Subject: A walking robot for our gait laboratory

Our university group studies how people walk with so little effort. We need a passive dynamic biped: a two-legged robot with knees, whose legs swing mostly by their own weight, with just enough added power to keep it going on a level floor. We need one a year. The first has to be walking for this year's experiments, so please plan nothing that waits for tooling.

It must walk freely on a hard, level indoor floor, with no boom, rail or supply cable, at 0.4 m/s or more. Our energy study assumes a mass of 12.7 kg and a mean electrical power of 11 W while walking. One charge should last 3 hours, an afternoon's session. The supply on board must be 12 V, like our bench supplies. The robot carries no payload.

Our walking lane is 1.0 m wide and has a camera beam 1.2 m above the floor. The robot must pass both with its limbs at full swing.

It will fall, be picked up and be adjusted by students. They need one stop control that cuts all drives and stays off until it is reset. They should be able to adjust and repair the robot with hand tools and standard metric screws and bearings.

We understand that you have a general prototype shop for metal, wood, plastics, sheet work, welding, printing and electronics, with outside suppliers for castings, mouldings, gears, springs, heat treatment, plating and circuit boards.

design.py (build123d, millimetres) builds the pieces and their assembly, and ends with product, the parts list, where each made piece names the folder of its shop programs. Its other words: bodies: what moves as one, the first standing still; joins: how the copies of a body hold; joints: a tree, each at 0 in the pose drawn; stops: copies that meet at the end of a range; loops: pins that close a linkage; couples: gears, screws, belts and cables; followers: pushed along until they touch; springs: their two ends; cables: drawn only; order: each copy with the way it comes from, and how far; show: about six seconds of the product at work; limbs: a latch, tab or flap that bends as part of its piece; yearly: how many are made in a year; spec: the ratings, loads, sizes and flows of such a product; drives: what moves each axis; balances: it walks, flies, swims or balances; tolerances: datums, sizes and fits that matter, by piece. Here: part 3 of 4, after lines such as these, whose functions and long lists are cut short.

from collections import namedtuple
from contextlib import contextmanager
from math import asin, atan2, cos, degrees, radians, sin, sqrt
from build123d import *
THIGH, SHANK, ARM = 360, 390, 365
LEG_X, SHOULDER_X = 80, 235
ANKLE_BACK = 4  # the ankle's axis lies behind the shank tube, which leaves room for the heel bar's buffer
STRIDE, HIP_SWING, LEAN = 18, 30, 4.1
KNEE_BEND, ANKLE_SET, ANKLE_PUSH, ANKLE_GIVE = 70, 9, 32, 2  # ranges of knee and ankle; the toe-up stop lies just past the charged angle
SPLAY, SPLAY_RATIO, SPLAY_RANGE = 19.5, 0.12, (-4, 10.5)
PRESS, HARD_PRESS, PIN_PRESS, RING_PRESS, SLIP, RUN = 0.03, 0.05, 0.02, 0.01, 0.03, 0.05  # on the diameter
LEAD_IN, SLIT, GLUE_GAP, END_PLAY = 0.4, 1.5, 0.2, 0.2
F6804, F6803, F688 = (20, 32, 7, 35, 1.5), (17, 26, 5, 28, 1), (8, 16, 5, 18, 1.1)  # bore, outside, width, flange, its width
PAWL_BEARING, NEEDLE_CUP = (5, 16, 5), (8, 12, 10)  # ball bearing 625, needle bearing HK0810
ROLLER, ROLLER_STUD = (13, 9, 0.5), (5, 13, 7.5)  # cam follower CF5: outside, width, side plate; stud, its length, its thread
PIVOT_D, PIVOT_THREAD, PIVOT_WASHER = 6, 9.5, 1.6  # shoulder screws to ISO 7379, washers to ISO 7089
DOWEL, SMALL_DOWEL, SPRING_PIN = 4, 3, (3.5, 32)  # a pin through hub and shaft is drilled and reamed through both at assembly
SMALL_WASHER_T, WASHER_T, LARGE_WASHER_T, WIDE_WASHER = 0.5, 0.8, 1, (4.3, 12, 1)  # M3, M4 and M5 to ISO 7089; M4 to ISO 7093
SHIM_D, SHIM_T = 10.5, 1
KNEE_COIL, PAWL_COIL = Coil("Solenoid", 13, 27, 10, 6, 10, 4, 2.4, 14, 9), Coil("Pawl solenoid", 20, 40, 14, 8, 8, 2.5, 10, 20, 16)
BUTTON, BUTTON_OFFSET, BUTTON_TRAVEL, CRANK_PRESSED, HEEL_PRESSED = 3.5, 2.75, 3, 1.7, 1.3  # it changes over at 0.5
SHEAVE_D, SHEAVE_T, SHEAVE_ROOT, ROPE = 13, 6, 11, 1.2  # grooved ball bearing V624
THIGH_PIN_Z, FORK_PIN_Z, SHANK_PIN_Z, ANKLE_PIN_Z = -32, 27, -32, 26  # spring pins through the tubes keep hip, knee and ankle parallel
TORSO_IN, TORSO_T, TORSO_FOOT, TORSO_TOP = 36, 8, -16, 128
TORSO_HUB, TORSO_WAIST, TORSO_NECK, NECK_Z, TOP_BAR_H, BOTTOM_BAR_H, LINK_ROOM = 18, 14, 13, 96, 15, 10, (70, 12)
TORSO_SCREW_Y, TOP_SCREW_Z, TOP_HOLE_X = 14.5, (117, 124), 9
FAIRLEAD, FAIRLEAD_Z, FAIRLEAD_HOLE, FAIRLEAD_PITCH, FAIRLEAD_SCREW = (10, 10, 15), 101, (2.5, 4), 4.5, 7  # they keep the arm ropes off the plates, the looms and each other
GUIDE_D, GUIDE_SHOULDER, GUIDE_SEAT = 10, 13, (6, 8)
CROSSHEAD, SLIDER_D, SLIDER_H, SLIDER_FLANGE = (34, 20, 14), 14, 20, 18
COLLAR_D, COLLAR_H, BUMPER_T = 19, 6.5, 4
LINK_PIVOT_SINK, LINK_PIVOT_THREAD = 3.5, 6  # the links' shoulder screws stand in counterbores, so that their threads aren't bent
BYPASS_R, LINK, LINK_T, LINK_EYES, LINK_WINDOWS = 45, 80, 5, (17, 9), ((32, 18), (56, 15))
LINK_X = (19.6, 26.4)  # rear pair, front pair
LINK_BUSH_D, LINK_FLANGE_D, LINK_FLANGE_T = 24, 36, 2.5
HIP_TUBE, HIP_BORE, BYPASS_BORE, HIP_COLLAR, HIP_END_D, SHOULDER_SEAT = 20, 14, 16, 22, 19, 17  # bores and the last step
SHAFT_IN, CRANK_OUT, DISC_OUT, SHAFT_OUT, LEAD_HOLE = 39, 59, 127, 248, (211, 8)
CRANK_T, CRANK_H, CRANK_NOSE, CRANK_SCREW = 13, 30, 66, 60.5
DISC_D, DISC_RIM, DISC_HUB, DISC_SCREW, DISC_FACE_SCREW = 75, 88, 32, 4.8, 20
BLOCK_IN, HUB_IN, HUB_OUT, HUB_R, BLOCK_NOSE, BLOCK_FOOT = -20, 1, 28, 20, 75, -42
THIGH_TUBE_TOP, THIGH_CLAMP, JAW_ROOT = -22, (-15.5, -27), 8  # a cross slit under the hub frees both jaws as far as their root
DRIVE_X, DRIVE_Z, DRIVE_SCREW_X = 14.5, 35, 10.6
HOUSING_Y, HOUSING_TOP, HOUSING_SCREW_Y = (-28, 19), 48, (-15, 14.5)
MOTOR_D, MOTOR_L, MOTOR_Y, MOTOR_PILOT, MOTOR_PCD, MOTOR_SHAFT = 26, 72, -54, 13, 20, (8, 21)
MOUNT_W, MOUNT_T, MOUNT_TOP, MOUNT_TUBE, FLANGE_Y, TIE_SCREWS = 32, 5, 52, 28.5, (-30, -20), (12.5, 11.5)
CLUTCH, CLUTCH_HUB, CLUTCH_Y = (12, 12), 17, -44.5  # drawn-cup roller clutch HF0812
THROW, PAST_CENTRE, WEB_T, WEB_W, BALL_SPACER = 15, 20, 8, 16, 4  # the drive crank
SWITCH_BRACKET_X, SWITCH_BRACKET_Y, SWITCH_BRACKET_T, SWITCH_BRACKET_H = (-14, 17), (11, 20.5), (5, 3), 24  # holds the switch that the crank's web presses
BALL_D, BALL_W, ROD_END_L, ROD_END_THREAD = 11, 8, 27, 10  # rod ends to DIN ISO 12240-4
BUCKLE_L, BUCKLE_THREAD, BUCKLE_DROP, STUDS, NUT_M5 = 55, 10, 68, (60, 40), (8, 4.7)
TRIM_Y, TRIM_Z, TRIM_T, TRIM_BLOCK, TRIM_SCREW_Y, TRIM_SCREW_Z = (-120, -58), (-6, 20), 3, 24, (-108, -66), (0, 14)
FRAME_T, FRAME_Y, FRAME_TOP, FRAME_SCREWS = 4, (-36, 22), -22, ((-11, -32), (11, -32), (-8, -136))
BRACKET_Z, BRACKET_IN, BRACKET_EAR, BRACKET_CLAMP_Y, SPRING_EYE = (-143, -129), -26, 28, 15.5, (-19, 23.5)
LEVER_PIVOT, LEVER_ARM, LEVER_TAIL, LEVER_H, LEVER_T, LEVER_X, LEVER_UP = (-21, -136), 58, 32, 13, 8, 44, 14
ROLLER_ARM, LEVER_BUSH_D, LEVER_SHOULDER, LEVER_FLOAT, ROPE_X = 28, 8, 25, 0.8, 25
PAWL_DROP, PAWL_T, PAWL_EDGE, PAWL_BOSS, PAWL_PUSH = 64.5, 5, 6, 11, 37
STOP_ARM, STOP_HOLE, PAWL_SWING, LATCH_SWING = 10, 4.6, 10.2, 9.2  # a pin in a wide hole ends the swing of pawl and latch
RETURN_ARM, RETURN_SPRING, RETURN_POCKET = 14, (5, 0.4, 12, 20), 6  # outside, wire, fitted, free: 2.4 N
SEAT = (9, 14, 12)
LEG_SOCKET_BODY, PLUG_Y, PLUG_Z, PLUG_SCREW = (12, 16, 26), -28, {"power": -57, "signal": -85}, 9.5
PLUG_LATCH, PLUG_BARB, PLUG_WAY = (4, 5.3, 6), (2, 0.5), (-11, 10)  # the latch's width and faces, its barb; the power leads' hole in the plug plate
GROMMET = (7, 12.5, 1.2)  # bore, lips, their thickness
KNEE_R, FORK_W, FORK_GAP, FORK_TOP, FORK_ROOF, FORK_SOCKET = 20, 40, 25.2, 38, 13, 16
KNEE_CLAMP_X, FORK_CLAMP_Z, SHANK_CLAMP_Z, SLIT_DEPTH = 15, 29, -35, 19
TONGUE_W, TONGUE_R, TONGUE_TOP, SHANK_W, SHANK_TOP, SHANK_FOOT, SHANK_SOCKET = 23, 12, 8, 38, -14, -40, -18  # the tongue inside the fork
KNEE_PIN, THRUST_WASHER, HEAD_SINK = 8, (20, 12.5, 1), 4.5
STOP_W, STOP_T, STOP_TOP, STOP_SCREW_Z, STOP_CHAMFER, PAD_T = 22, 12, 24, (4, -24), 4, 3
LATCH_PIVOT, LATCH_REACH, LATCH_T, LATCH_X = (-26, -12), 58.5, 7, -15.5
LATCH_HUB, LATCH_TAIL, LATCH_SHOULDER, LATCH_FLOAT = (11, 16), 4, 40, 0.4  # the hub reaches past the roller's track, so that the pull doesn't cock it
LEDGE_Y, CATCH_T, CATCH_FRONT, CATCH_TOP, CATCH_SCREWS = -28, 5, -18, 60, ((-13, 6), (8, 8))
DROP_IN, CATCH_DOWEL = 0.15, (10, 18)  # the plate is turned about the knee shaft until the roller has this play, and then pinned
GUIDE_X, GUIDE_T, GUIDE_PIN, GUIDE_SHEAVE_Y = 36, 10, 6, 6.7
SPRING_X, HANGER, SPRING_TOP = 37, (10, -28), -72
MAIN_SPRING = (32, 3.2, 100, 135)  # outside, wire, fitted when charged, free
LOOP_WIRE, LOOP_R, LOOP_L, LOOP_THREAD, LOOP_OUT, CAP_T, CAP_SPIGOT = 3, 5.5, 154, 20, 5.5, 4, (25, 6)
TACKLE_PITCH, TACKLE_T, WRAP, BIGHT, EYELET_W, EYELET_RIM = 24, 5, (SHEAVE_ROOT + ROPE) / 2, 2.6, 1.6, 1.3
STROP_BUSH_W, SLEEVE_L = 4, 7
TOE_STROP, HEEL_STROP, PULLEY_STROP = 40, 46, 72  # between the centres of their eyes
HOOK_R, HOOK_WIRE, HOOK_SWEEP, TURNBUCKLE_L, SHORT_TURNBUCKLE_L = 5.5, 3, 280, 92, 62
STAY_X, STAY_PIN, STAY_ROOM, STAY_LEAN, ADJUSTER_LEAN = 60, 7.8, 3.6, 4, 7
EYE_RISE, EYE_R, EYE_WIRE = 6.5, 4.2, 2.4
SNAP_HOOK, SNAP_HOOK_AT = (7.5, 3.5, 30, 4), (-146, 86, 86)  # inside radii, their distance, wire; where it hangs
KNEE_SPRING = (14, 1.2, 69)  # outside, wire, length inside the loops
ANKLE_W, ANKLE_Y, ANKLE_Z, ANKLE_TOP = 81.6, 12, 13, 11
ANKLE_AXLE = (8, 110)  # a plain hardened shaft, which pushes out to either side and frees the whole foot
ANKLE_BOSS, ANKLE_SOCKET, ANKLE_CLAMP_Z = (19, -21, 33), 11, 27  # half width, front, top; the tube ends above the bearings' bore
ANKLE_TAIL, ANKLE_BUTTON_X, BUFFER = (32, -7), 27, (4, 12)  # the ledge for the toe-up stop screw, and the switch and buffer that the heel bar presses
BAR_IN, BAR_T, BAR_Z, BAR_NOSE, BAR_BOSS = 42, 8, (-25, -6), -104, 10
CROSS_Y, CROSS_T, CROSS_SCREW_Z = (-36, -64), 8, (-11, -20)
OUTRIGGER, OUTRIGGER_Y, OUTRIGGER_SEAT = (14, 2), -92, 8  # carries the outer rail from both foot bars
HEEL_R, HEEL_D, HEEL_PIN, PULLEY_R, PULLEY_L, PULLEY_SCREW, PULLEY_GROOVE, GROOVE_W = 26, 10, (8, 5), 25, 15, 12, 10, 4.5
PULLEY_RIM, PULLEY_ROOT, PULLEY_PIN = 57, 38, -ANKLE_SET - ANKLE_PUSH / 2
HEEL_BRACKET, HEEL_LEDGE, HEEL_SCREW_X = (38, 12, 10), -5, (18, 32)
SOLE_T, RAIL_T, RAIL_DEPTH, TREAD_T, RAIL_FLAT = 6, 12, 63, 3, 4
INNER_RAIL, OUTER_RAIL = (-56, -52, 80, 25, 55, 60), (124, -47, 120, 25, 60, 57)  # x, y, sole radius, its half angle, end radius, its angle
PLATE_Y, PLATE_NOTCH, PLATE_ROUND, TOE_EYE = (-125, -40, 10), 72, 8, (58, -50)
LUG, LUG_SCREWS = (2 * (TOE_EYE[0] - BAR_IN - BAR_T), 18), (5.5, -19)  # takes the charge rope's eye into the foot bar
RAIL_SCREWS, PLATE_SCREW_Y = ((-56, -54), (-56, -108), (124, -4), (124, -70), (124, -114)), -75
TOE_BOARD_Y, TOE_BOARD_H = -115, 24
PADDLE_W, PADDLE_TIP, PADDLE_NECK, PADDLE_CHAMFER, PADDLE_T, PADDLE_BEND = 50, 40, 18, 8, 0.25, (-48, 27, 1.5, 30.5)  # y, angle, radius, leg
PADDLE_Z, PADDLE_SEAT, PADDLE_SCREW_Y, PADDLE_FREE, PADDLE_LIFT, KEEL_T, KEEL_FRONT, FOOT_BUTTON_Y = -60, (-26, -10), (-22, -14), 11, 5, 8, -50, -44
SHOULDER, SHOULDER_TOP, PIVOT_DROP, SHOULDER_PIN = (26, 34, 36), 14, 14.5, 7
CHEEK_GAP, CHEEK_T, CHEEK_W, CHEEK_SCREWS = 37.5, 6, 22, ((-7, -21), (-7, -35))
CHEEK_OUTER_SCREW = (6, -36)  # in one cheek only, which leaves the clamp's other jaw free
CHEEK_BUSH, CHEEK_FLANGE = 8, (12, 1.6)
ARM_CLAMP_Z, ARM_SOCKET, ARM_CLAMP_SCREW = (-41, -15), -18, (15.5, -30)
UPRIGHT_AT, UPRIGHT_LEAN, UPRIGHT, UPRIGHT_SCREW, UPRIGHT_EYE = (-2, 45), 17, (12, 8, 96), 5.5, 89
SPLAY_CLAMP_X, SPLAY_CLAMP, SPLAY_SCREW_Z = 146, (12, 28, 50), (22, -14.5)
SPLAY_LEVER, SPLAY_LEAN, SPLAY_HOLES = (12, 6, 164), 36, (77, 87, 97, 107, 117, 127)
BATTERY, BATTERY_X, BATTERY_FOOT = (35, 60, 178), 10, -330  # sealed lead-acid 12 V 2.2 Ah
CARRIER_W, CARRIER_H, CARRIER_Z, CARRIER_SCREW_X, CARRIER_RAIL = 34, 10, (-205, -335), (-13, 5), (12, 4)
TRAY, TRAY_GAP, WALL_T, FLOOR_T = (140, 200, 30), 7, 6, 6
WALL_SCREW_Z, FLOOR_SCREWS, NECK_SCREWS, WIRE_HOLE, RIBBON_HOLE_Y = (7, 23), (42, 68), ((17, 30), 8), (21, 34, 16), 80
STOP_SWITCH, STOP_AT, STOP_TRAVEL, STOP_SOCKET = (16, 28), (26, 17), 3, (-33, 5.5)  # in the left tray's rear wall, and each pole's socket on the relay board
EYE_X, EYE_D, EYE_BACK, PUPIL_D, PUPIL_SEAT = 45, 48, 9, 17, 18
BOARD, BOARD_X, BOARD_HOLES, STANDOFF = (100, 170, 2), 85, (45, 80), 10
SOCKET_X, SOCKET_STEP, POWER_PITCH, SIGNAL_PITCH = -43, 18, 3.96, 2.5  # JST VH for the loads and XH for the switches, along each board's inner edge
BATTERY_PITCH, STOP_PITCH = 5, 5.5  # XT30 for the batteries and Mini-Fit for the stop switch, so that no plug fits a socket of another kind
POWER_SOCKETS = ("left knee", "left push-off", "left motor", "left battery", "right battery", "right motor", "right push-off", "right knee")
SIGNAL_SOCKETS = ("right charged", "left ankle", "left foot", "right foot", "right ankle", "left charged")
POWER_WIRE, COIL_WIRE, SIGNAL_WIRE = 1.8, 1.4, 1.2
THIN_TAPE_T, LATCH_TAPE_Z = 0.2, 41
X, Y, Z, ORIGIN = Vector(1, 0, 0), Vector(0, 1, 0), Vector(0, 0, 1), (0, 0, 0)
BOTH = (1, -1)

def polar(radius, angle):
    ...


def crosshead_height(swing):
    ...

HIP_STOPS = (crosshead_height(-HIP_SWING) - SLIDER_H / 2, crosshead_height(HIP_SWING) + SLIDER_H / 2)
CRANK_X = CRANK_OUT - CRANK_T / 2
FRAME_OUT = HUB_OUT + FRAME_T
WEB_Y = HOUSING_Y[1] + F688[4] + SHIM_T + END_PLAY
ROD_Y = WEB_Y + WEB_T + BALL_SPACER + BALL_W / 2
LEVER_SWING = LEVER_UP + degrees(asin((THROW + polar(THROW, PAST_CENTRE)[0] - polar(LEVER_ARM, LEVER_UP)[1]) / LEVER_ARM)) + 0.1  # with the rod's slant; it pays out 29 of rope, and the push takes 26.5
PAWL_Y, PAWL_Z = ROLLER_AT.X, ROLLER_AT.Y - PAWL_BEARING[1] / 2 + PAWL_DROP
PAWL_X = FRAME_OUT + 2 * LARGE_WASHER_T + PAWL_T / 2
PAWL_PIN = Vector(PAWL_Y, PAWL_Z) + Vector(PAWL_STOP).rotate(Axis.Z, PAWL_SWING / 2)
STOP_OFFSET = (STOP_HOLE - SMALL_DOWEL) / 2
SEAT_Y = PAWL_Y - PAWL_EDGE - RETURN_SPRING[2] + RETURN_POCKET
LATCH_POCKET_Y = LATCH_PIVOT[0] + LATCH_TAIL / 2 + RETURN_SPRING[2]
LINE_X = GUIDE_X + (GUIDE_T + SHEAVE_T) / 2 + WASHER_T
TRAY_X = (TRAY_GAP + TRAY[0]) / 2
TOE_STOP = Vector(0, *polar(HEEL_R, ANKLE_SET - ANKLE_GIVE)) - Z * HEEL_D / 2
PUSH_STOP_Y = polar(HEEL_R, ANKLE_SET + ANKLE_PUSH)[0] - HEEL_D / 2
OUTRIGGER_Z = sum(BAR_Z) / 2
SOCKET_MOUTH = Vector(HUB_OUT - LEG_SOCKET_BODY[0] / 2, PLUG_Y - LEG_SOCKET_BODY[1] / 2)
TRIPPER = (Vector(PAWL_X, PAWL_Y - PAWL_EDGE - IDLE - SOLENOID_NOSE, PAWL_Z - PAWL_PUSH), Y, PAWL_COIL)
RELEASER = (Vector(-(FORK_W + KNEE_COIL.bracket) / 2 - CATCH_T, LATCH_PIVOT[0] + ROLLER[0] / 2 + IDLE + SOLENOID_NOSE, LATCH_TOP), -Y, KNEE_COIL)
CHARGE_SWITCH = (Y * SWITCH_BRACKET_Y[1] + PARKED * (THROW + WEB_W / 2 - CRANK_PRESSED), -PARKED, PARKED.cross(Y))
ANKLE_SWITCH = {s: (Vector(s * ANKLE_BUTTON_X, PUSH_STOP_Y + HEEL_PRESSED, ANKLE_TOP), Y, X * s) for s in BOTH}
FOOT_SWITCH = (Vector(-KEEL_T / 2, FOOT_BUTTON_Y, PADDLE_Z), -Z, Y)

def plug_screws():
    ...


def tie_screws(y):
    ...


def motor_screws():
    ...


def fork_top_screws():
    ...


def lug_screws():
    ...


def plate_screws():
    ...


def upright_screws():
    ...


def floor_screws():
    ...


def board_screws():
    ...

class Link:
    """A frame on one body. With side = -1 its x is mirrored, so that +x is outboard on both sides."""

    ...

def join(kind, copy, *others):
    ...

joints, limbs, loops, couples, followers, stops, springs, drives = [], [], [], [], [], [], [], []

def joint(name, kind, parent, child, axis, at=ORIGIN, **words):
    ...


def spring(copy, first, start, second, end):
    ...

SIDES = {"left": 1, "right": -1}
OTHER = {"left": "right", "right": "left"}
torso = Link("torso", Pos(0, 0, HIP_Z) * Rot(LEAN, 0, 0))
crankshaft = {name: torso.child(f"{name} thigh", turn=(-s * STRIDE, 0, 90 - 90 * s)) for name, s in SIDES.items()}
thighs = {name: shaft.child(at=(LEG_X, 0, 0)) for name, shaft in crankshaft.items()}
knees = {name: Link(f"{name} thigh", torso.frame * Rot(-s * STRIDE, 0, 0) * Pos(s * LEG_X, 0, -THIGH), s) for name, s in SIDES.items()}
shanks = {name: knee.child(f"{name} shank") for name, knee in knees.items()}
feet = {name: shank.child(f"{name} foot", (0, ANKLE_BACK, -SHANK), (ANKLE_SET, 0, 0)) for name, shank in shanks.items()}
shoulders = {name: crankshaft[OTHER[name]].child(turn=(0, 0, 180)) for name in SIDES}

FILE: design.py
arms = {name: shoulders[name].child(f"{name} arm", (SHOULDER_X, 0, -PIVOT_DROP), (0, -SPLAY + s * STRIDE * SPLAY_RATIO, 0)) for name, s in SIDES.items()}
trays = {name: torso.child(turn=(0, 0, 90 - 90 * s)).child(at=(TRAY_X, 0, TORSO_TOP)) for name, s in SIDES.items()}

def build_torso():
    head = torso.child("crosshead", (0, 0, crosshead_height(STRIDE)))
    low, high = HIP_STOPS[0], TORSO_TOP - TOP_BAR_H - COLLAR_H - BUMPER_T
    torso.put("Bottom bar", (0, 0, TORSO_FOOT))
    torso.put("Guide rod", (0, 0, TORSO_FOOT - GUIDE_SEAT[0] + 0.5))

    def collar(face, way):
        with torso.aside(f"collar {round(face)}", Z, 110):
            copy = torso.put("Stop collar", Z * face + way * BUMPER_T, axis=way, x_dir=X)
            bumper = torso.put("Hip bumper", Z * face, -way, way, glue=copy)
        torso.screws("M3x6", [Z * face + way * (BUMPER_T + COLLAR_H / 2) + X * (6 + (GUIDE_D - RUN) / 2)], X, "Thread lock screw")
        return bumper

    lower = collar(low, -Z)
    with head.aside("with links", Z):
        body = head.put("Crosshead")
        bush = head.put("Crosshead bush", -Z * SLIDER_H / 2, -Z, Z, press=body)
        tilt = degrees(asin(polar(BYPASS_R, STRIDE)[0] / LINK))
        for s in BOTH:
            for name, x in (("right", LINK_X[0]), ("left", LINK_X[1])):
                eye = -SIDES[name] * polar(BYPASS_R, STRIDE)[0], polar(BYPASS_R, STRIDE)[1]
                link = Link(f"{'front' if name == 'left' else 'rear'} link {'left' if s > 0 else 'right'}", torso.frame * Pos(s * x, *eye) * Rot(-SIDES[name] * tilt, 0, 0), s)
                with link.aside("bushed", X):
                    bar = link.put("Bisector link")
                    sleeve = link.put("Link bush", X * (LINK_T / 2 + LINK_FLANGE_T), X, -X, press=bar)
                    link.put("Link ring", X * -LINK_T / 2, axis=-X, press=sleeve)
                joint(link.body, "hinge", crankshaft[name], link, X)
                loops.append({"between": [link.body, head.body], "at": link.point(Z * LINK), "axis": link.way(X)})
                if name == "right":
                    head.put("Washer M6", X * s * (sum(LINK_X) - PIVOT_WASHER) / 2, axis=X * s)
            head.put("Link screw 6x16", X * s * (CROSSHEAD[0] / 2 - LINK_PIVOT_SINK), axis=X * s, travel=30)
    upper = collar(high, Z)
    torso.put("Top bar", Z * TORSO_TOP)
    joint("crosshead", "slide", torso, head, Z, range=[round(crosshead_height(swing) - crosshead_height(STRIDE), 2) for swing in (-HIP_SWING, HIP_SWING)])
    rings = {}
    for name, s in SIDES.items():
        with torso.aside(f"{name} plate", X * s):
            plate = torso.put("Torso plate", X * s * (TORSO_IN + TORSO_T / 2))
            rings[name] = torso.bearing("Torso bearing", F6803, X * s * (TORSO_IN + TORSO_T), X * s, plate, f"{OTHER[name]} thigh")
            torso.put("Fairlead", (s * (TORSO_IN + TORSO_T / 2), -TORSO_NECK - FAIRLEAD[1] / 2, FAIRLEAD_Z), -Y)
            torso.screws("M3x16", [(s * (TORSO_IN + TORSO_T / 2), -TORSO_NECK - FAIRLEAD[1], FAIRLEAD_Z + FAIRLEAD_SCREW)], -Y)
        torso.screws("M3x16", [(s * (TORSO_IN + TORSO_T), 0, z) for z in TOP_SCREW_Z], X * s)
        torso.screws("M3x16", [(s * (TORSO_IN + TORSO_T / 2), t * TORSO_SCREW_Y, TORSO_FOOT - BOTTOM_BAR_H) for t in BOTH], -Z)
    stops.extend({"joint": "left hip", "at": STRIDE - swing, "between": [bush, bumper]} for swing, bumper in ((HIP_SWING, upper), (-HIP_SWING, lower)))
    return rings


def build_hip(torso_rings):
    """Each bypass tube is pinned to its thigh block on the bench, and finds its own place in the crank's clamp."""
    shafts, cranks = {}, {}
    for name, link in crankshaft.items():
        with link.aside("crankshaft", -X):
            shafts[name] = link.put("Shoulder shaft", -X * SHAFT_IN, axis=-X, x_dir=Z, press=torso_rings[OTHER[name]])
            cranks[name] = link.put("Hip crank", -X * CRANK_X, X)
            link.put("Dowel 4x30", (-CRANK_X, 0, -CRANK_H / 2), axis=Z, press=[cranks[name], shafts[name]])
    for name, thigh in thighs.items():
        with thigh.aside("block", X, 320):
            body = thigh.put("Thigh block")
            for x, way in ((HUB_IN, -X), (HUB_OUT, X)):
                join("press", thigh.bearing("Hip bearing", F6804, X * x, way, body, f"{OTHER[name]} thigh"), shafts[OTHER[name]])
            bypass = crankshaft[name].put("Bypass tube", (-CRANK_OUT, -BYPASS_R, 0), -X, X, Z, 40, clamp=cranks[name])
            thigh.put("Dowel 4x40", (DRIVE_X, -BYPASS_R, -HUB_R), axis=Z, press=[body, bypass])
        crankshaft[name].screws("M4x25", [(-CRANK_X, -CRANK_SCREW, CRANK_H / 2)], Z)
        pipe = thigh.put("Thigh tube", Z * THIGH_TUBE_TOP, axis=-Z, x_dir=X, clamp=body)
        thigh.screws("M4x35", [(THIGH_CLAMP[0], -HUB_R, THIGH_CLAMP[1])], -Y)
        thigh.pin(THIGH_PIN_Z, body, pipe)
    # The hips swing freely, and the crosshead's two stops end both. With straight knees they swing through only when the robot is lifted
    joints.append({"name": "left hip", "type": "hinge", "on": "torso", "moves": "left thigh", "at": torso.point(ORIGIN), "axis": [1, 0, 0], "range": [STRIDE - HIP_SWING, STRIDE + HIP_SWING], "holds_by": "load", "lifted": True})
    joints.append({"name": "right hip", "type": "hinge", "on": "torso", "moves": "right thigh", "at": torso.point(ORIGIN), "axis": [1, 0, 0], "range": [-STRIDE - HIP_SWING, HIP_SWING - STRIDE], "holds_by": "load", "lifted": True})
    return shafts


def build_drive(name, number):
    """The gearmotor winds the crank up through a one-way clutch, until the pawl catches the lever just past the top."""
    thigh = thighs[name]
    drive = thigh.child(at=(DRIVE_X, 0, DRIVE_Z))
    crank = drive.child(f"{name} crank", turn=(0, PAST_CENTRE, 0))
    motor = crank.child(f"{name} motor shaft")
    with drive.aside("drive", Z):
        housing = drive.put("Crank housing")
        rings = [drive.bearing("Crank bearing", F688, Y * y, way, housing, crank.body) for y, way in zip(HOUSING_Y, (-Y, Y))]
        shaft = crank.put("Drive shaft", Y * CLUTCH_Y, -Y, Y, X, press=rings)
        cup = crank.put("Clutch cup", Y * CLUTCH_Y, -Y, Y, press=shaft)
        rollers = motor.put("Clutch rollers", Y * CLUTCH_Y, axis=Y, along=True)
        crank.put("Bearing shim", Y * (WEB_Y - SHIM_T - END_PLAY / 2), axis=Y)
        web = crank.put("Drive crank", Y * (WEB_Y + WEB_T / 2), Y)
        crank.put("Hardened dowel 3x16", (-WEB_W / 2, WEB_Y + WEB_T / 2, 0), axis=X, press=[web, shaft])
        with drive.aside("motor", -Y, 30):
            drive.put("Motor mount", Y * MOTOR_Y)
            case = drive.put("Gearmotor", Y * MOTOR_Y, -Y, Y, X)
            output = motor.put("Gearmotor shaft", Y * MOTOR_Y, axis=Y, along=True)
            drive.screws("M3x10", [(x, MOTOR_Y + MOUNT_T, z) for x, z in motor_screws()], Y)
        drive.screws("M3x30", tie_screws(MOTOR_Y), -Y)
    drive.screws("M3x35", [(s * DRIVE_SCREW_X, HOUSING_SCREW_Y[0], HOUSING_TOP - DRIVE_Z) for s in BOTH], Z)
    with drive.aside("charge switch", Z):
        drive.put("Switch bracket")
        button = drive.switch(f"{name} charge switch", CHARGE_SWITCH, Y, CRANK_PRESSED)
    drive.screws("M3x40", [(s * DRIVE_SCREW_X, HOUSING_SCREW_Y[1], HOUSING_TOP - DRIVE_Z + SWITCH_BRACKET_T[0]) for s in BOTH], Z)
    for x, way in ((HUB_IN - TRIM_T / 2, -X), (HUB_OUT + TRIM_T / 2, X)):
        thigh.put("Trim cheek", X * x, way, travel=15)
        thigh.screws("M4x12", [Vector(x, TRIM_SCREW_Y[1], z) + way * TRIM_T / 2 for z in TRIM_SCREW_Z], way)
    thigh.put("Trim block", (DRIVE_X, TRIM_SCREW_Y[0], 0), -Y)
    for x, way in ((HUB_IN - TRIM_T, -X), (HUB_OUT + TRIM_T, X)):
        thigh.screws("M4x12", [(x, TRIM_SCREW_Y[0], z) for z in TRIM_SCREW_Z], way)

    thigh.put("Lever bracket", Z * LEVER_PIVOT[1], -Z, travel=300, clamp=f"Thigh tube-{number}")
    thigh.screws("M4x35", [(BRACKET_IN, BRACKET_CLAMP_Y, LEVER_PIVOT[1])], -X)

    pawl = thigh.child(f"{name} pawl", (PAWL_X, PAWL_Y, PAWL_Z))
    with thigh.aside("lever frame", X):
        frame = thigh.put("Lever frame", X * (HUB_OUT + FRAME_T / 2))
        thigh.put("Dowel 4x14", (PAWL_X + PAWL_T / 2, PAWL_PIN.X, PAWL_PIN.Y), X, -X, press=frame)
        plunger = thigh.solenoid(f"{name} push-off solenoid", TRIPPER, -X, HUB_OUT)
        thigh.put("Spring seat", (FRAME_OUT, SEAT_Y, PAWL_Z + RETURN_ARM), X)
        thigh.screws("M3x12", [(FRAME_OUT + SEAT[0], SEAT_Y - SEAT[1] + 3.5, PAWL_Z + RETURN_ARM)], X)
        start = (PAWL_X, SEAT_Y - RETURN_POCKET, PAWL_Z + RETURN_ARM)
        spring(thigh.put("Return spring", start, axis=Y), thigh, start, pawl, (0, -PAWL_EDGE, RETURN_ARM))
        for x in (FRAME_OUT, FRAME_OUT + LARGE_WASHER_T):
            thigh.put("Washer M5", (x, PAWL_Y, PAWL_Z), axis=X)
        with pawl.aside("on its bearing", X):
            hook = pawl.put("Pawl", way=X)
            pawl.put("Pawl bearing outer ring", -X * PAWL_T / 2, axis=X, press=hook)
            pawl.child(thigh.body).put("Pawl bearing inner ring", -X * PAWL_T / 2, axis=X, along=True)
        thigh.screws("M5x20", [(PAWL_X + PAWL_T / 2, PAWL_Y, PAWL_Z)], X)
        thigh.put("Lock nut M5", (HUB_OUT, PAWL_Y, PAWL_Z), axis=-X)
        for use, z in PLUG_Z.items():
            thigh.put(f"Leg {use} socket", SOCKET_MOUTH + Z * z, -X)
        inner = HUB_OUT - LEG_SOCKET_BODY[0] - FRAME_T
        thigh.put("Plug plate", X * (inner + FRAME_T / 2), -X)
        thigh.screws("M3x20", [(inner, y, z) for y, z in plug_screws()], -X)
        thigh.put("Grommet", (inner - GROMMET[2], PLUG_WAY[0], PLUG_Z["power"]), -X, X, travel=15)
    thigh.screws("M4x12", [(FRAME_OUT, y, z) for y, z in FRAME_SCREWS], X)

    lever = thigh.child(f"{name} lever", (0, *LEVER_PIVOT), (LEVER_UP, 0, 0))
    roller = lever.child(f"{name} pawl roller", (PAWL_X, ROLLER_ARM, 0))
    with lever.aside("with roller", X):
        bar = lever.put("Charge lever", X * LEVER_X)
        lever.put("Lever bush", X * (FRAME_OUT + LEVER_FLOAT / 2), -X, X, press=bar)
        axle = lever.put("Hardened dowel 5x14", (LEVER_X + LEVER_T / 2, ROLLER_ARM, 0), axis=-X, press=bar)
        rim = roller.put("Pawl bearing outer ring", X * PAWL_BEARING[2] / 2, axis=-X)
        lever.put("Pawl bearing inner ring", (PAWL_X + PAWL_BEARING[2] / 2, ROLLER_ARM, 0), axis=-X, along=True, press=axle)
    thigh.put(f"Pivot screw 6x{LEVER_SHOULDER}", (HUB_OUT, *LEVER_PIVOT), axis=X)

    top, low = Vector(crank.point((0, ROD_Y, THROW))), Vector(lever.point((DRIVE_X, LEVER_ARM, 0)))
    length = (top - low).length
    rod = Link(f"{name} pull rod", Plane(low, x_dir=Vector(thigh.way(Y)).cross(top - low), z_dir=top - low).location)
    crank.put("Ball spacer", (0, WEB_Y + WEB_T, THROW), axis=Y)
    with rod.aside("set to length", Y):
        buckle = length - BUCKLE_DROP - BUCKLE_L
        rod.put("Turnbuckle body", Z * buckle)
        for end, way, face, link, at, axis, x_dir in ((length, Z, buckle + BUCKLE_L, crank, (0, ROD_Y, THROW), Y, Y), (0, -Z, buckle, lever, (DRIVE_X, LEVER_ARM, 0), X, X)):
            shank = Z * end - way * ROD_END_L
            hand = lambda piece: piece if way == Z else f"Left-hand {piece[0].lower()}{piece[1:]}"
            rod.put(hand(f"Stud M5x{STUDS[way != Z]}"), shank + way * (ROD_END_THREAD - 1), axis=way)
            rod.put(hand("Nut M5"), Z * face, axis=way)
            rod.put(hand("Nut M5"), shank, way, -way)
            rod.put(hand("Rod end"), Z * end, axis=way, x_dir=x_dir)
            link.put(hand("Rod end ball"), at, axis=axis, along=True)
    crank.screws("M5x20", [(0, ROD_Y + BALL_W / 2, THROW)], Y, "Thread lock screw")
    lever.put("Rope spool", (DRIVE_X + BALL_W / 2, LEVER_ARM, 0), Y, X)
    lever.put("Ball spacer", (DRIVE_X - BALL_W / 2, LEVER_ARM, 0), axis=-X, travel=8)
    lever.screws("M5x40", [(DRIVE_X - BALL_W / 2 - BALL_SPACER, LEVER_ARM, 0)], -X, "Thread lock screw")

    # Once the pawl is tripped, the spring throws the crank ahead of the standing motor to its lowest point; the clutch then grips, and the motor winds it up
    tripped = {f"{name} push-off solenoid": PAWL_COIL.stroke}
    joint(f"{name} motor", "hinge", thigh, motor, Y, after=tripped)
    joint(f"{name} freewheel", "hinge", motor, crank, Y, after=tripped, holds_by=[cup, rollers])
    joint(f"{name} pull rod", "ball", crank, rod, Y, Z * length, range={"tilt": [-15, 15], "lean": [-15, 15], "turn": [-400, 400]})
    joint(f"{name} lever", "hinge", thigh, lever, X)
    joint(f"{name} pawl roller", "hinge", lever, roller, X)
    joint(f"{name} pawl", "hinge", thigh, pawl, X, range=[0, PAWL_SWING])
    loops.append({"between": [rod.body, lever.body], "type": "ball", "at": rod.point(ORIGIN), "axis": rod.way(Z)})
    followers.append({"joint": f"{name} pawl", "between": [hook, plunger, rim], "toward": -1})
    followers.append({"joint": f"{name} charge switch", "between": [button, web], "toward": -1})
    drives.append({"joint": f"{name} motor", "by": [case, output], "rated": 1.3, "peak": 3.1, "speed": 270, "brake": False})
    return lever


def build_knee(name, number):
    knee, shank = knees[name], shanks[name]
    latch = shank.child(f"{name} knee latch", (LATCH_X, *LATCH_PIVOT))
    thigh_tube = f"Thigh tube-{number}"
    with knee.aside("fork", -Z):
        with knee.aside("latch plate", -X):
            plate = knee.put("Latch plate", -X * (FORK_W + CATCH_T) / 2)
            plunger = knee.solenoid(f"{name} knee solenoid", RELEASER, X, -FORK_W / 2)
        fork = knee.put("Knee fork", way=X, clamp=thigh_tube)
        knee.screws("M4x12", [(-FORK_W / 2 - CATCH_T, y, z) for y, z in CATCH_SCREWS], -X, "Button screw")
        knee.screws("M3x6", fork_top_screws(), Z)
    knee.screws("M4x35", [(s * KNEE_CLAMP_X, HEAD_SINK - KNEE_R, FORK_CLAMP_Z) for s in BOTH], -Y)
    knee.pin(FORK_PIN_Z, fork, thigh_tube)
    roller = latch.child(f"{name} latch roller", (-LATCH_T / 2 - LARGE_WASHER_T, 0, LATCH_REACH))
    with shank.aside("knee block", -Y):
        body = shank.put("Shank block")
        for s in BOTH:
            shank.put("Needle bearing", X * s * (TONGUE_W / 2 - NEEDLE_CUP[2]), axis=X * s, travel=15, press=body)
            shank.put("Thrust washer", X * s * TONGUE_W / 2, axis=X * s, glue=body)
        stop = shank.put("Knee stop", way=-Y)
        shank.screws("M4x20", [(0, -KNEE_R - STOP_T, z) for z in STOP_SCREW_Z], -Y)
        pad = shank.put("Knee pad", (0, -KNEE_R - PAD_T / 2, FORK_ROOF), Z, glue=stop)
        shank.put("Hardened dowel 3x16", (-2, LATCH_PIVOT[0] - STOP_OFFSET, LATCH_PIVOT[1] + STOP_ARM), axis=-X, press=stop)
        start = (LATCH_X, LATCH_POCKET_Y, LATCH_PIVOT[1] - RETURN_ARM)
        spring(shank.put("Return spring", start, axis=-Y), shank, start, latch, (0, LATCH_TAIL / 2, -RETURN_ARM))
        with latch.aside("with roller", -X):
            arm = latch.put("Latch arm", axis=Z, x_dir=-X)
            latch.put("Latch bush", X * (-LATCH_X - (STOP_W + LATCH_FLOAT) / 2), X, -X, press=arm)
            latch.put("Washer M5", (-LATCH_T / 2, 0, LATCH_REACH), axis=-X)
            rim = roller.put("Latch roller", -X * (ROLLER[2] + 0.05), axis=-X)
            roller.child(latch.body).put("Roller stud", axis=-X, along=True)
            latch.put("Nut M5", (LATCH_T / 2, 0, LATCH_REACH), axis=X)
            if name == "left":
                latch.put("Latch tape", Z * LATCH_TAPE_Z, "wound", glue=arm)
        # The screw's shoulder runs right through the stop, so that its thread carries no bending
        shank.put(f"Pivot screw 6x{LATCH_SHOULDER}", (STOP_W / 2, *LATCH_PIVOT), axis=-X)
        shank.put("Lock nut M5", (STOP_W / 2, *LATCH_PIVOT), axis=X)
    knee.put("Knee shaft", -X * (FORK_W / 2 + CATCH_T), -X, X, press=fork)
    knee.put("Dowel 3x10", (-FORK_W / 2 - CATCH_T, *CATCH_DOWEL), -X, X, travel=14, press=[plate, fork])
    with knee.aside("rope guide", X):
        knee.put("Rope guide", X * GUIDE_X)
        for s in BOTH:
            knee.put("Washer M4", (GUIDE_X + GUIDE_T / 2, s * GUIDE_SHEAVE_Y, 0), axis=X)
            knee.put("Sheave", (LINE_X - SHEAVE_T / 2, s * GUIDE_SHEAVE_Y, 0), axis=X)
            knee.screws("M4x16", [(LINE_X + SHEAVE_T / 2, s * GUIDE_SHEAVE_Y, 0)], X)
    for s in BOTH:
        knee.screws("M3x10", [(GUIDE_X, 0, s * (10 + (GUIDE_PIN - RUN) / 2))], Z * s, "Thread lock screw")
    shank.pin(SHANK_PIN_Z, body, shank.put("Shank tube", Z * SHANK_SOCKET, axis=-Z, x_dir=X, clamp=body))
    shank.screws("M4x35", [(s * KNEE_CLAMP_X, KNEE_R, SHANK_CLAMP_Z) for s in BOTH], Y)

    joint(f"{name} knee", "hinge", knee, shank, X, range=[0, KNEE_BEND], after={f"{name} knee solenoid": KNEE_COIL.stroke}, holds_by="load")
    joint(f"{name} knee latch", "hinge", shank, latch, X, range=[0, LATCH_SWING])
    joint(f"{name} latch roller", "hinge", latch, roller, X)
    stops.append({"joint": f"{name} knee", "at": 0, "between": [pad, fork]})
    stops.append({"joint": f"{name} knee", "at": KNEE_BEND, "between": [body, fork]})
    followers.append({"joint": f"{name} knee latch", "between": [rim, plunger, plate], "toward": -1})


def build_drawbar(name):
    """Two loops cross inside the spring: pulling them apart compresses it."""
    shank = shanks[name]
    line = shank.child(at=(SPRING_X, HANGER[0], 0))
    draw = line.child(f"{name} drawbar")
    foot, bend = SPRING_TOP - MAIN_SPRING[2], SPRING_TOP + CAP_T + LOOP_OUT - LOOP_L
    end = draw.child(at=Z * (bend - LOOP_R + LOOP_WIRE / 2))
    with shank.aside("drawbar spring", X):
        loop = draw.put("Draw loop", Z * bend, -Z, -Z, X)
        if name == "left":
            end = end.child(at=-Z * LOOP_WIRE / 2, turn=(ADJUSTER_LEAN, 0, 0)).child(at=Z * LOOP_WIRE / 2)
            end.put("Short turnbuckle", way=loop, axis=-Z, x_dir=X, linked=loop)
            end = end.child(at=-Z * SHORT_TURNBUCKLE_L)
        line.put("Spring cap", Z * (foot - CAP_T), Z, Z, X, 130)
        for s in BOTH:
            draw.put("Nut M3", (s * LOOP_R, 0, SPRING_TOP - CAP_SPIGOT[1]), Z, -Z, Y, 22)
        spring(line.put("Main spring", Z * foot, Z, Z, travel=130), line, Z * foot, draw, Z * SPRING_TOP)
        draw.put("Spring cap", Z * (SPRING_TOP + CAP_T), Z, -Z, X)
        for s in BOTH:
            draw.put("Washer M3", (s * LOOP_R, 0, SPRING_TOP + CAP_T), axis=Z, travel=8)
            draw.put("Lock nut M3", (s * LOOP_R, 0, SPRING_TOP + CAP_T + SMALL_WASHER_T), axis=Z, x_dir=Y, travel=8)
        spool = shank.put("Spring post", (SHANK_W / 2, *HANGER), axis=X)
        line.put("Draw loop", Z * HANGER[1], Z, Z, Y, 160, linked=spool)
        for s in BOTH:
            line.put("Washer M3", (0, s * LOOP_R, foot - CAP_T), axis=-Z, travel=10)
            line.put("Lock nut M3", (0, s * LOOP_R, foot - CAP_T - SMALL_WASHER_T), axis=-Z, x_dir=X, travel=10)
    stay = shank.child(f"{name} stay", (STAY_X, *HANGER), (180 + STAY_LEAN, 0, 0)).child(at=-Z * STAY_PIN / 2)
    if name == "right":
        joint(stay.body, "hinge", shank, stay, X, Z * STAY_PIN / 2, slack=True, holds_by="load")
        with stay.aside("turnbuckles", X):
            first = stay.put("Turnbuckle", way=X, axis=Z, x_dir=X)
            stay.put("Turnbuckle", Z * TURNBUCKLE_L, first, Z, Y, linked=first)
    shank.put("Washer M5", (STAY_X + STAY_ROOM / 2, *HANGER), axis=X)
    shank.screws("M5x50", [(STAY_X + STAY_ROOM / 2 + LARGE_WASHER_T, *HANGER)], X)
    joint(f"{name} drawbar", "slide", shank, draw, Z, Z * SPRING_TOP)
    return end, stay


def build_foot(name, number):
    shank, foot = shanks[name], feet[name]
    ankle = shank.child(at=(0, ANKLE_BACK, -SHANK))
    with ankle.aside("ankle block", -Z):
        body = ankle.put("Ankle block", clamp=f"Shank tube-{number}")
        ankle.put("Cup spacer", X * (NEEDLE_CUP[2] - ANKLE_W / 2), axis=X, travel=ANKLE_W)
        for s in BOTH:
            ankle.put("Needle bearing", X * s * (ANKLE_W / 2 - NEEDLE_CUP[2]), axis=X * s, travel=15, press=body)
            ankle.put("Thrust washer", X * s * ANKLE_W / 2, axis=X * s, glue=body)
        heel_button = ankle.switch(f"{name} ankle switch", ANKLE_SWITCH[-1], Z)
        buffer = ankle.put("Ankle buffer", (0, PUSH_STOP_Y - BUFFER[0] / 2, ANKLE_TOP), Y, glue=body)
    ankle.screws("M4x25", [(s * KNEE_CLAMP_X, ANKLE_BOSS[1], ANKLE_CLAMP_Z) for s in BOTH], -Y)
    ankle.pin(ANKLE_PIN_Z, body, f"Shank tube-{number}", -ANKLE_BACK)
    with ankle.aside("foot", path=(-Z * 5, Y * 14, -Z * 70)):
        heel, paddle, floor_button = build_sole(name)
    foot.put("Ankle axle", X * ANKLE_AXLE[1] / 2, axis=-X, travel=ANKLE_AXLE[1] + 10)
    foot.screws("M4x8", [(s * (BAR_IN + BAR_T / 2), 0, 8 + (ANKLE_AXLE[0] - RING_PRESS) / 2) for s in BOTH], Z, "Thread lock screw")
    ankle.put("Nut M4", (0, TOE_STOP.Y, -ANKLE_Z), axis=-Z)
    (stop,) = ankle.screws("M4x16", [TOE_STOP - Z * 16], -Z)
    joint(f"{name} ankle", "hinge", shank, foot, X, range=[-ANKLE_GIVE, ANKLE_PUSH])
    stops.extend({"joint": f"{name} ankle", "at": at, "between": [heel, other]} for at, other in ((-ANKLE_GIVE, stop), (ANKLE_PUSH, buffer)))
    followers.append({"joint": f"{name} ankle switch", "between": [heel_button, heel], "toward": -1})
    blade = [[-PADDLE_W, PADDLE_BEND[0] - PADDLE_W, -PADDLE_W], [PADDLE_W, PADDLE_SEAT[0], 1]]
    limbs.append({"name": f"{name} paddle", "of": paddle, "box": blade, "at": foot.point((0, PADDLE_SEAT[0], PADDLE_Z)), "axis": [-1, 0, 0], "range": [0, PADDLE_LIFT], "holds_by": "load"})
    followers.append({"joint": f"{name} foot switch", "between": [floor_button, f"{name} paddle"], "toward": -1})


def build_sole(name):
    """The whole foot is built on the bench, and goes on and off the ankle as one."""
    foot = feet[name]
    bars = [foot.put("Foot bar", -X * (BAR_IN + BAR_T / 2))]
    heel = foot.put("Heel bar", (-BAR_IN - BAR_T, HEEL_R, 0), axis=X)
    bars.append(foot.put("Foot bar", X * (BAR_IN + BAR_T / 2), X))
    outside = BAR_IN + BAR_T
    with foot.aside("rear cross bar", -Z):
        foot.put("Switch keel")
        floor_button = foot.switch(f"{name} foot switch", FOOT_SWITCH, -X)
        paddle = foot.put("Contact paddle", Z * PADDLE_Z, -Z)
        foot.screws("M3x6", [(0, y, PADDLE_Z - PADDLE_T) for y in PADDLE_SCREW_Y], -Z, "Thread lock screw")
        foot.put("Cross bar", Y * CROSS_Y[0], Y)
        foot.screws("M3x16", [(0, KEEL_FRONT, z) for z in CROSS_SCREW_Z], -Y)
    foot.put("Cross bar", Y * CROSS_Y[1], -Z)
    for s in BOTH:
        foot.screws("M3x16", [(s * outside, CROSS_Y[1], z) for z in CROSS_SCREW_Z], X * s, "Countersunk screw")
    foot.screws("M3x16", [(outside, CROSS_Y[0], z) for z in CROSS_SCREW_Z], X)
    for s in (-1,) if name == "left" else BOTH:
        foot.put("Wide washer", (s * outside, HEEL_R, 0), axis=X * s, travel=20)
        foot.screws("M4x8", [(s * (outside + WIDE_WASHER[2]), HEEL_R, 0)], X * s, "Thread lock screw")
    if name == "left":
        foot.put("Heel bracket", X * outside, X)
        foot.screws("M4x16", [(outside + BAR_T, y, 0) for y in (HEEL_R, PULLEY_SCREW)], X)
        for x in HEEL_SCREW_X:
            foot.put("Nut M4", (outside + x, HEEL_R, HEEL_LEDGE), axis=Z)
            foot.screws("M4x20", [(outside + x, HEEL_R, HEEL_LEDGE - HEEL_BRACKET[2] + 20)], Z)
    else:
        pulley = foot.put("Ankle pulley", X * outside, axis=X, x_dir=Y)
        foot.put("Hardened dowel 4x10", (outside + PULLEY_L, *polar(PULLEY_R, PULLEY_PIN)), X, -X, travel=14, press=pulley)
        foot.screws("M4x20", [(outside + PULLEY_L, s * PULLEY_SCREW, 0) for s in BOTH], X)
    foot.put("Toe lug", X * TOE_EYE[0], X)
    foot.screws("M3x25", [(outside + LUG[0], y, z) for y, z in lug_screws()], X)
    outrigger = foot.put("Outrigger", (-outside, OUTRIGGER_Y, OUTRIGGER_Z), axis=X, travel=110, glue=bars)
    with foot.aside("outer rail", X, 20):
        outer = foot.put(f"{name.title()} outer rail", (*OUTER_RAIL[:2], -SOLE_T), glue=outrigger)
        foot.put("Outer tread", (*OUTER_RAIL[:2], -SOLE_T), -Z, glue=outer)
    with foot.aside("sole", -Y, 200):
        plate = foot.put(f"{name.title()} foot plate")
        inner = foot.put("Inner rail", (*INNER_RAIL[:2], -SOLE_T), -Z)
        foot.put("Inner tread", (*INNER_RAIL[:2], -SOLE_T), -Z, glue=inner)
        foot.screws("3x16", [(x, y, 0) for x, y in RAIL_SCREWS if x == INNER_RAIL[0]], Z, "Wood screw")
        foot.put("Toe board", ((INNER_RAIL[0] + OUTER_RAIL[0]) / 2, TOE_BOARD_Y, -SOLE_T), -Z, glue=[plate, inner, outer])
    foot.screws("3x16", [(x, y, 0) for x, y in RAIL_SCREWS if x == OUTER_RAIL[0]], Z, "Wood screw")
    foot.put("Wide washer", (*TOE_EYE, 0), travel=20)
    foot.put("Eye screw M4x16", (*TOE_EYE, WIDE_WASHER[2]), axis=Z, x_dir=Y, travel=22)
    foot.screws("M3x12", [(x, y, 0) for x, y in plate_screws()], Z, "Countersunk screw")
    foot.screws("M3x30", [(-outside - RAIL_T, CROSS_Y[0], z) for z in CROSS_SCREW_Z], -X)
    return heel, paddle, floor_button

def build_arm(name, shaft):
    shoulder, arm = shoulders[name], arms[name]
    shoulder.put("Hip disc", X * (LEG_X + HUB_OUT + F6804[4]), axis=X, x_dir=-Y, travel=160)
    shoulder.put("Set screw M4x6", (LEG_X + HUB_OUT + F6804[4] + DISC_SCREW, -6 - (HIP_TUBE - SLIP) / 2, 0), axis=-Y, travel=8)
    shoulder.screws("M4x8", [(DISC_OUT, 0, s * DISC_FACE_SCREW) for s in BOTH], X, "Thread lock screw")
    front = splay_clamps[name]
    front.put("Splay clamp", way=X, travel=130, clamp=shaft)
    front.screws("M4x25", [(0, -SPLAY_CLAMP[1] / 2, SPLAY_SCREW_Z[1])], -Y)
    lever = splay_levers[name]
    lever.put("Splay lever", way=-Y)
    lever.screws("M5x20", [-Y * SPLAY_LEVER[1] / 2], -Y)
    lever.put("Washer M4", (0, -SPLAY_LEVER[1] / 2, SPLAY_HOLES[-2]), axis=-Y)
    lever.put("Sheave", (0, -SPLAY_LEVER[1] / 2 - WASHER_T, SPLAY_HOLES[-2]), axis=-Y)
    lever.screws("M4x12", [(0, -SPLAY_LEVER[1] / 2 - WASHER_T - SHEAVE_T, SPLAY_HOLES[-2])], -Y)
    body = shoulder.put("Shoulder block", X * SHOULDER_X, X)
    shoulder.put("Dowel 4x30", (SHOULDER_X + SHOULDER_PIN, 0, SHOULDER_TOP - 30), axis=Z, press=[body, shaft])
    upright = uprights[name]
    with arm.aside("yoke", X):
        clamp = arm.put("Arm clamp")
        for s in BOTH:
            with arm.aside(f"cheek {s + 2}", Y * s):
                cheek = arm.put("Shoulder cheek", Y * s * (CHEEK_GAP + CHEEK_T) / 2)
                arm.put("Cheek bush", Y * s * (CHEEK_GAP / 2 - CHEEK_FLANGE[1]), Y * -s, Y * s, travel=12, press=cheek)
            arm.screws("M3x12", [(x, s * (CHEEK_GAP / 2 + CHEEK_T), z) for x, z in CHEEK_SCREWS], Y * s)
        upright.put("Upright")
        for s in BOTH:
            arm.screws("M3x12", [(x, s * (CHEEK_GAP / 2 + CHEEK_T), z) for x, z in upright_screws()], Y * s)
        rear, eye = Y * SIDES[name], Z * UPRIGHT_EYE
        upright.put("Washer M4", eye + rear * UPRIGHT[1] / 2, axis=rear)
        upright.put("Sheave", eye + rear * (UPRIGHT[1] / 2 + WASHER_T), axis=rear)
        upright.screws("M4x12", [eye + rear * (UPRIGHT[1] / 2 + WASHER_T + SHEAVE_T)], rear)
    for s in BOTH:
        shoulder.put("Pivot screw 6x8", (SHOULDER_X, s * SHOULDER[1] / 2, -PIVOT_DROP), axis=Y * s)
    pipe = arm.put("Arm tube", Z * ARM_SOCKET, axis=-Z, clamp=clamp)
    arm.screws("M4x35", [(ARM_CLAMP_SCREW[0], -CHEEK_GAP / 2, ARM_CLAMP_SCREW[1])], -Y)
    arm.screws("M3x12", [(CHEEK_OUTER_SCREW[0], CHEEK_GAP / 2 + CHEEK_T, CHEEK_OUTER_SCREW[1])], Y)
    for piece, z in zip(("Battery clamp", "Battery ledge"), CARRIER_Z):
        arm.put(piece, Z * z, -Z, travel=190, clamp=pipe)
        arm.screws("M3x25", [(CARRIER_SCREW_X[0], CARRIER_W / 2, z)], Y)
    arm.put("Battery rail", -Y * CARRIER_W / 2, -Y)
    arm.screws("M3x10", [(CARRIER_SCREW_X[1], -CARRIER_W / 2 - CARRIER_RAIL[1], z) for z in CARRIER_Z], -Y)
    cell = arm.put("Battery", (BATTERY_X, 0, BATTERY_FOOT), X)
    arm.put(f"{name.title()} strap", Z * -276, "wound", tie=[cell, pipe])
    arm.put("Rubber band", Z * -194, "wound", tie=[cell, pipe])
    joints.append({"name": f"{name} splay", "type": "hinge", "on": shoulder.body, "moves": arm.body, "at": arm.point(ORIGIN), "axis": [-c for c in arm.way(Y)], "range": [round(SIDES[name] * STRIDE * SPLAY_RATIO + end, 1) for end in SPLAY_RANGE]})


def build_head():
    for name, tray in trays.items():
        with tray.aside(f"{name} tray", Z):
            tray.put("Tray floor")
            x, y = (TRAY[0] - WALL_T) / 2, (TRAY[1] - WALL_T) / 2
            for s in BOTH:
                tray.put("Tray side", (s * x, 0, FLOOR_T))
            for s in BOTH:
                tray.put("Switch wall" if name == "left" and s > 0 else "Tray end", (0, s * y, FLOOR_T))
            for s in BOTH:
                tray.screws("M3x12", [(s * TRAY[0] / 2, t * y, FLOOR_T + z) for t in BOTH for z in WALL_SCREW_Z], X * s)
            tray.screws("M3x12", [(u, v, 0) for u, v in floor_screws()], -Z)
            if name == "left":
                button = stop_switch.child("stop button")
                latch = [stop_switch.put("Stop switch", axis=Y, x_dir=X, travel=35), button.put("Stop button", axis=Y, along=True)]
                joint(button.body, "slide", stop_switch, button, -Y, range=[0, STOP_TRAVEL], holds_by=latch)
            front = -Y * SIDES[name]
            centre = Vector(EYE_X - TRAY_X, 0, (TRAY[2] + FLOOR_T) / 2 + 1) + front * (TRAY[1] / 2 + EYE_BACK)
            eye = tray.put("Eye", centre, axis=front)
            tray.screws("M4x16", [centre + front * (10 - EYE_BACK)], front)
            tray.put("Pupil", centre, axis=front, glue=eye)
            spots = [Vector(u + BOARD_X - TRAY_X, v, 0) for u, v in board_screws()]
            for k, spot in enumerate(spots):
                tray.put("Standoff", spot + Z * FLOOR_T, along=k > 0)
            tray.screws("M3x10", spots, -Z)
            tray.put("Relay board" if name == "left" else "Controller board", (BOARD_X - TRAY_X, 0, FLOOR_T + STANDOFF))
            tray.screws("M3x6", [spot + Z * (FLOOR_T + STANDOFF + BOARD[2]) for spot in spots], Z)
        spots = [Vector(x - TRAY_X, s * NECK_SCREWS[1], FLOOR_T) for x in NECK_SCREWS[0] for s in BOTH]
        for k, spot in enumerate(spots):
            tray.put("Washer M4", spot, axis=Z, along=k > 0)
        tray.screws("M4x16", [spot + Z * WASHER_T for spot in spots], Z, "Button screw")


stop_switch = trays["left"].child(at=(STOP_AT[0] - TRAY_X, TRAY[1] / 2, FLOOR_T + STOP_AT[1]))
splay_clamps = {name: Link(f"{OTHER[name]} thigh", torso.frame * Rot(s * STRIDE, 0, 0) * Pos(s * SPLAY_CLAMP_X, 0, 0), s) for name, s in SIDES.items()}
splay_levers = {name: clamp.child(at=(0, -(SPLAY_CLAMP[1] + SPLAY_LEVER[1]) / 2, SPLAY_SCREW_Z[0]), turn=(0, SPLAY_LEAN, 0)) for name, clamp in splay_clamps.items()}
uprights = {name: arm.child(at=(UPRIGHT_AT[0], 0, UPRIGHT_AT[1]), turn=(0, UPRIGHT_LEAN, 0)) for name, arm in arms.items()}

shafts = build_hip(build_torso())
levers, drawbars = {}, {}
for number, name in enumerate(SIDES, 1):
    levers[name] = build_drive(name, number)
    build_knee(name, number)
    drawbars[name] = build_drawbar(name)
    build_foot(name, number)
for name in SIDES:
    build_arm(name, shafts[OTHER[name]])
build_head()


# Supply: two 12 V 2.2 Ah batteries in parallel, each through its own 7.5 A fuse, a 0.75 mm2 pair and an XT30 plug to the relay board: 15 A.
#   +12 V for each leg, through one pole of the latching stop switch (10 A, a 0.75 mm2 pair, a Mini-Fit plug) and a 7.5 A fuse: its motor and solenoids. The stop switch cuts all drives.
#     A leg takes 4.2 A at most in a step, 6.3 A with its motor stalled, and 6.2 A with all three of its loads on.
#   +12 V, behind the right leg's fuse and fused again at 0.5 A: the relays' coils and the ribbon cable.
#   +5 V, 50 mA, from the regulator on the controller board, which takes 12 V by the ribbon cable.
# Each load has its own relay and slow fuse on the relay board. The fuse bears the pulses, and opens on a hung output, a stuck contact or a jammed crank before the winding is hot.
# Each gearmotor (1.2 A for 0.6 s in a stride of 1.7 s, 3.3 A stalled; fuse T1A): a 0.75 mm2 pair through the leg's power plug. Its relay shorts it as a brake when off.
# Each push-off solenoid (2 A, fuse T0.8A) and knee solenoid (3 A, fuse T1A), on for 0.05 s in a stride: a 0.35 mm2 pair through the leg's power plug.
# Mean power: motors 10.7 W, knee solenoids 2.1 W, push-off solenoids 1.4 W, boards 0.7 W.
# Each charge, ankle and foot switch: an input of the controller, by a 0.14 mm2 pair through the leg's signal plug. There are no holding brakes or encoders.
# A foot switch trips the other leg's pawl; that leg's ankle switch then frees its knee and starts its motor.
# The crank's web closes the charge switch 6 degrees past the top, which stops the motor; the spring draws the crank on to the pawl, 14 degrees further.
cables = []


def via(link, *spots):
    return [(link.body, Vector(link.point(spot))) for spot in spots]


def headings(course, taut=False):
    spans = [b - a for (_, a), (_, b) in zip(course, course[1:])]
    spans = spans if taut else [span.normalized() for span in spans]
    return [(a + b).normalized() for a, b in zip(spans[:1] + spans, spans + spans[-1:])]


def cable(d, finish, course, taut=False):
    cables.append({"d": d, "finish": finish, "through": [[body, [round(c, 2) for c in at], [round(c, 3) for c in way]] for (body, at), way in zip(course, headings(course, taut))]})


def rope(course):
    """Stainless 7x49, whose fine wires bear the small sheaves best. The running ropes are wearing parts, and are looked over at each charge."""
    cable(ROPE, "stainless steel", course, taut=True)


def strands(course, count, wide, pitch, flat):
    """The courses of wires that run side by side along one course, in rows that start along flat."""
    wires, u, rows = [[] for _ in range(count)], Vector(flat), -(-count // wide)
    for (body, at), way in zip(course, headings(course)):
        u = (u - way * u.dot(way)).normalized()
        for k, wire in enumerate(wires):
            wire.append((body, at + (u * (k % wide - (wide - 1) / 2) + way.cross(u) * (k // wide - (rows - 1) / 2)) * pitch))
    return wires


def pair(course, flat=X, pitch=POWER_WIRE + 0.2):
    return strands(course, 2, 2, pitch, flat)


def round_sheave(x, y, z, radius, angles):
    return [(x, y + polar(radius, a)[0], z + polar(radius, a)[1]) for a in angles]


def tackle(link):
    """Two sheaves on a plate, with their grooves on the link's z."""
    sheaves = []
    with link.aside("tackle block", X):
        link.put("Tackle plate", -X * ((SHEAVE_T + TACKLE_T) / 2 + WASHER_T))
        for z in (0, TACKLE_PITCH):
            link.put("Washer M4", (-SHEAVE_T / 2 - WASHER_T, 0, z), axis=X)
            sheaves.append(link.put("Sheave", (-SHEAVE_T / 2, 0, z), axis=X))
            link.screws("M4x12", [(SHEAVE_T / 2, 0, z)], X)
    return sheaves


def pulled(follows, drive, ratio):
    couples.append({"follows": follows, "drive": drive, "ratio": round(ratio, 3), "cable": True})


def eye(link, at, axis, radius, toward, sleeve=True):
    """A rope's end that comes from toward, goes round a pin or groove, and is crimped or knotted to itself."""
    centre, axis = Vector(link.point(at)), Vector(link.way(axis))
    pull = centre - toward[1]
    end = Link(link.body, Plane(centre, x_dir=axis, z_dir=pull - axis * pull.dot(axis)).location)
    neck = -1.5 * radius - 3
    if sleeve:
        end.put("Crimp sleeve", Z * neck, axis=-Z, x_dir=X, travel=SLEEVE_L)
    legs = [[(0, s * ROPE / 2, z) for z in (neck - SLEEVE_L, neck)] for s in BOTH]
    return via(end, *legs[0], *round_sheave(0, 0, 0, radius, (-20, 35, 90, 145, 200)), *legs[1][::-1])


def hooked(link, toward, wire=HOOK_WIRE, sleeve=True):
    """An eye round a hook that lies in the link's x-z plane, and bears at its origin."""
    return eye(link, -Z * wire / 2, X, (wire + ROPE) / 2 + 0.1, toward, sleeve)


def thimble(strop, foot, pin):
    """A strop's rope, from its crimp round the eyelet that bears on the foot, and back."""
    r = pin / 2 + EYELET_RIM + ROPE / 2
    side = [(0, 1.2, r + 1.5), (0, *polar(r, 35)), (0, *polar(r, -25))]
    rope(via(strop, *side) + [(foot.body, Vector(strop.point(-Z * r)))] + via(strop, *[(x, -y, z) for x, y, z in reversed(side)]))


def rig_leg(name):
    """The charge rope lifts the toe; the heel then pulls down a tackle, which compresses the drawbar spring twice as far."""
    shank, knee, foot, lever, (draw, stay) = shanks[name], knees[name], feet[name], levers[name], drawbars[name]
    toe = foot.child(f"{name} toe strop", (*TOE_EYE, WIDE_WASHER[2] + EYE_RISE + EYE_R), (-ANKLE_SET - degrees(atan2(-TOE_EYE[1] - ANKLE_BACK, SHANK)), 0, 0))
    buckle = toe.child(at=Z * (TOE_STROP + BIGHT - ROPE / 2))
    toe.put("Toe strop", way="tied", linked=buckle.put("Turnbuckle", way=X, axis=Z, x_dir=Y))
    guide = via(knee, (LINE_X, 0, 4)) + via(shank, (LINE_X, -0.2, -2))
    rope(eye(lever, (ROPE_X, LEVER_ARM, 0), X, WRAP, guide[0])[::-1] + guide + hooked(buckle.child(at=Z * TURNBUCKLE_L, turn=(180, 0, 0)), guide[1]))
    thimble(toe, foot, EYE_WIRE)

    strop, length, pin = ("Heel strop", HEEL_STROP, (BAR_IN - HEEL_PIN[1] / 2, HEEL_R, 0)) if name == "left" else ("Pulley strop", PULLEY_STROP, (BAR_IN + BAR_T + PULLEY_GROOVE, *polar(PULLEY_R, PULLEY_PIN)))
    heel = foot.child(f"{name} tackle", pin, (-ANKLE_SET, 0, 0))
    block = heel.child(at=Z * length)
    heel.put(strop, way="tied", linked=tackle(block)[0])
    thimble(heel, foot, HEEL_PIN[0] if name == "left" else DOWEL)
    fall = via(block, *round_sheave(0, 0, TACKLE_PITCH, WRAP, (180, 225, 270, 315, 0)))
    standing = hooked(stay.child(at=Z * 2 * TURNBUCKLE_L, turn=(180, 0, 0)), fall[-1]) if name == "right" else eye(shank, (STAY_X, *HANGER), X, (STAY_PIN + ROPE) / 2, fall[-1])
    rope(hooked(draw, fall[0])[::-1] + fall + standing)
    for link in (toe, heel):
        joint(link.body, "hinge", foot, link, X)
    pulled(toe.body, lever.body, ANKLE_PUSH / LEVER_SWING)
    pulled(f"{name} ankle", toe.body, -1)
    pulled(heel.body, f"{name} ankle", -1)
    pulled(draw.body, heel.body, -2 * sin(radians(ANKLE_PUSH / 2)) * 2 * PULLEY_R / ANKLE_PUSH)

    hook = knee.child(at=(*SPRING_EYE, THIGH + BRACKET_Z[0]))
    screw = hook.put("Eye screw M4x12", axis=-Z, x_dir=Y, travel=16)
    loop = -EYE_RISE - EYE_R + EYE_WIRE / 2
    hook.put("Knee spring", Z * loop, "opened", -Z, X, linked=screw)
    past = via(knee, (-KNEE_CLAMP_X - 2, KNEE_R + 3, FORK_CLAMP_Z))
    cord = hooked(hook.child(at=Z * (loop - KNEE_SPRING[2] + KNEE_SPRING[1]), turn=(0, 0, 90)), past[0], KNEE_SPRING[1], sleeve=False)[::-1] + past
    cable(ROPE, "white fabric", cord + via(shank, (-KNEE_CLAMP_X - 2, KNEE_R + 5, SHANK_CLAMP_Z + 12), (-KNEE_CLAMP_X - 4.2, KNEE_R + 2, SHANK_CLAMP_Z)), taut=True)


def rig_arms():
    """Each splay lever draws the other arm outward as that arm swings forward. Both ropes pass in front of the torso, one above the other. A slack line arches over the head."""
    groove = SHEAVE_T / 2 + WASHER_T
    post = Vector(0, -SPLAY_LEVER[1] / 2 - groove, SPLAY_HOLES[-2])
    stations = [t * (TORSO_IN + (TORSO_T + u * FAIRLEAD[0]) / 2) for t, u in ((-1, 1), (-1, -1), (1, -1), (1, 1))]
    for name, s in SIDES.items():
        over = via(torso, *[(s * x, -TORSO_NECK - FAIRLEAD[1] / 2, FAIRLEAD_Z + s * FAIRLEAD_PITCH / 2) for x in stations])
        rope(eye(splay_levers[OTHER[name]], post, Y, WRAP, over[0])[::-1] + over + eye(uprights[name], (0, s * (UPRIGHT[1] / 2 + groove), UPRIGHT_EYE), Y, WRAP, over[-1]))
        pulled(f"{name} splay", f"{name} hip", SPLAY_RATIO)
    ends = {name: via(lever, post + Z * WRAP, post + (-6, 0, 22)) for name, lever in splay_levers.items()}
    cable(ROPE, "stainless steel", ends["right"] + via(torso, (-190, 15, 200), (-148, 15, 230), (-70, 5, 208), (10, -5, 188), (110, -25, 207), (190, -45, 200)) + ends["left"][::-1])


def hang_hook():
    top, (x, y) = Vector(SNAP_HOOK_AT), (TRAY_GAP / 2 + TRAY[0], (TRAY[1] - WALL_T) / 2)
    torso.put("Snap hook", top - Z * (SNAP_HOOK[1] + SNAP_HOOK[2] + SNAP_HOOK[3]), -X)
    corner, hole = (-x - 2, y, TORSO_TOP + FLOOR_T + WALL_SCREW_Z[1] - 3), (-WIRE_HOLE[0] - 6, WIRE_HOLE[1], TORSO_TOP)
    for course in ((corner,), (hole, Vector(hole) - (4, 0, 2))):
        cable(1.5, "#c8b890 fabric", via(torso, *course, top), taut=True)


def socket(use, pole, start):
    """From where a wire comes up through a tray's floor, over to its pin on a board."""
    name, pitch = ("left", BATTERY_PITCH if use.endswith("battery") else POWER_PITCH) if use in POWER_SOCKETS else ("right", SIGNAL_PITCH)
    board = trays[name].child(at=(BOARD_X - TRAY_X, 0, FLOOR_T + STANDOFF + BOARD[2]))
    pin = Vector(SOCKET_X, socket_y(use) + (pole - 0.5) * pitch, 0)
    (_, top), (_, end) = via(board, pin + Z * 17, pin)
    crown = (start + top) / 2 + Vector(board.way(Z)) * (7 + (top - start).length / 6)
    return [("torso", crown), ("torso", top), ("torso", end)]


def socket_y(use):
    uses = POWER_SOCKETS if use in POWER_SOCKETS else SIGNAL_SOCKETS
    return (uses.index(use) - (len(uses) - 1) / 2) * SOCKET_STEP
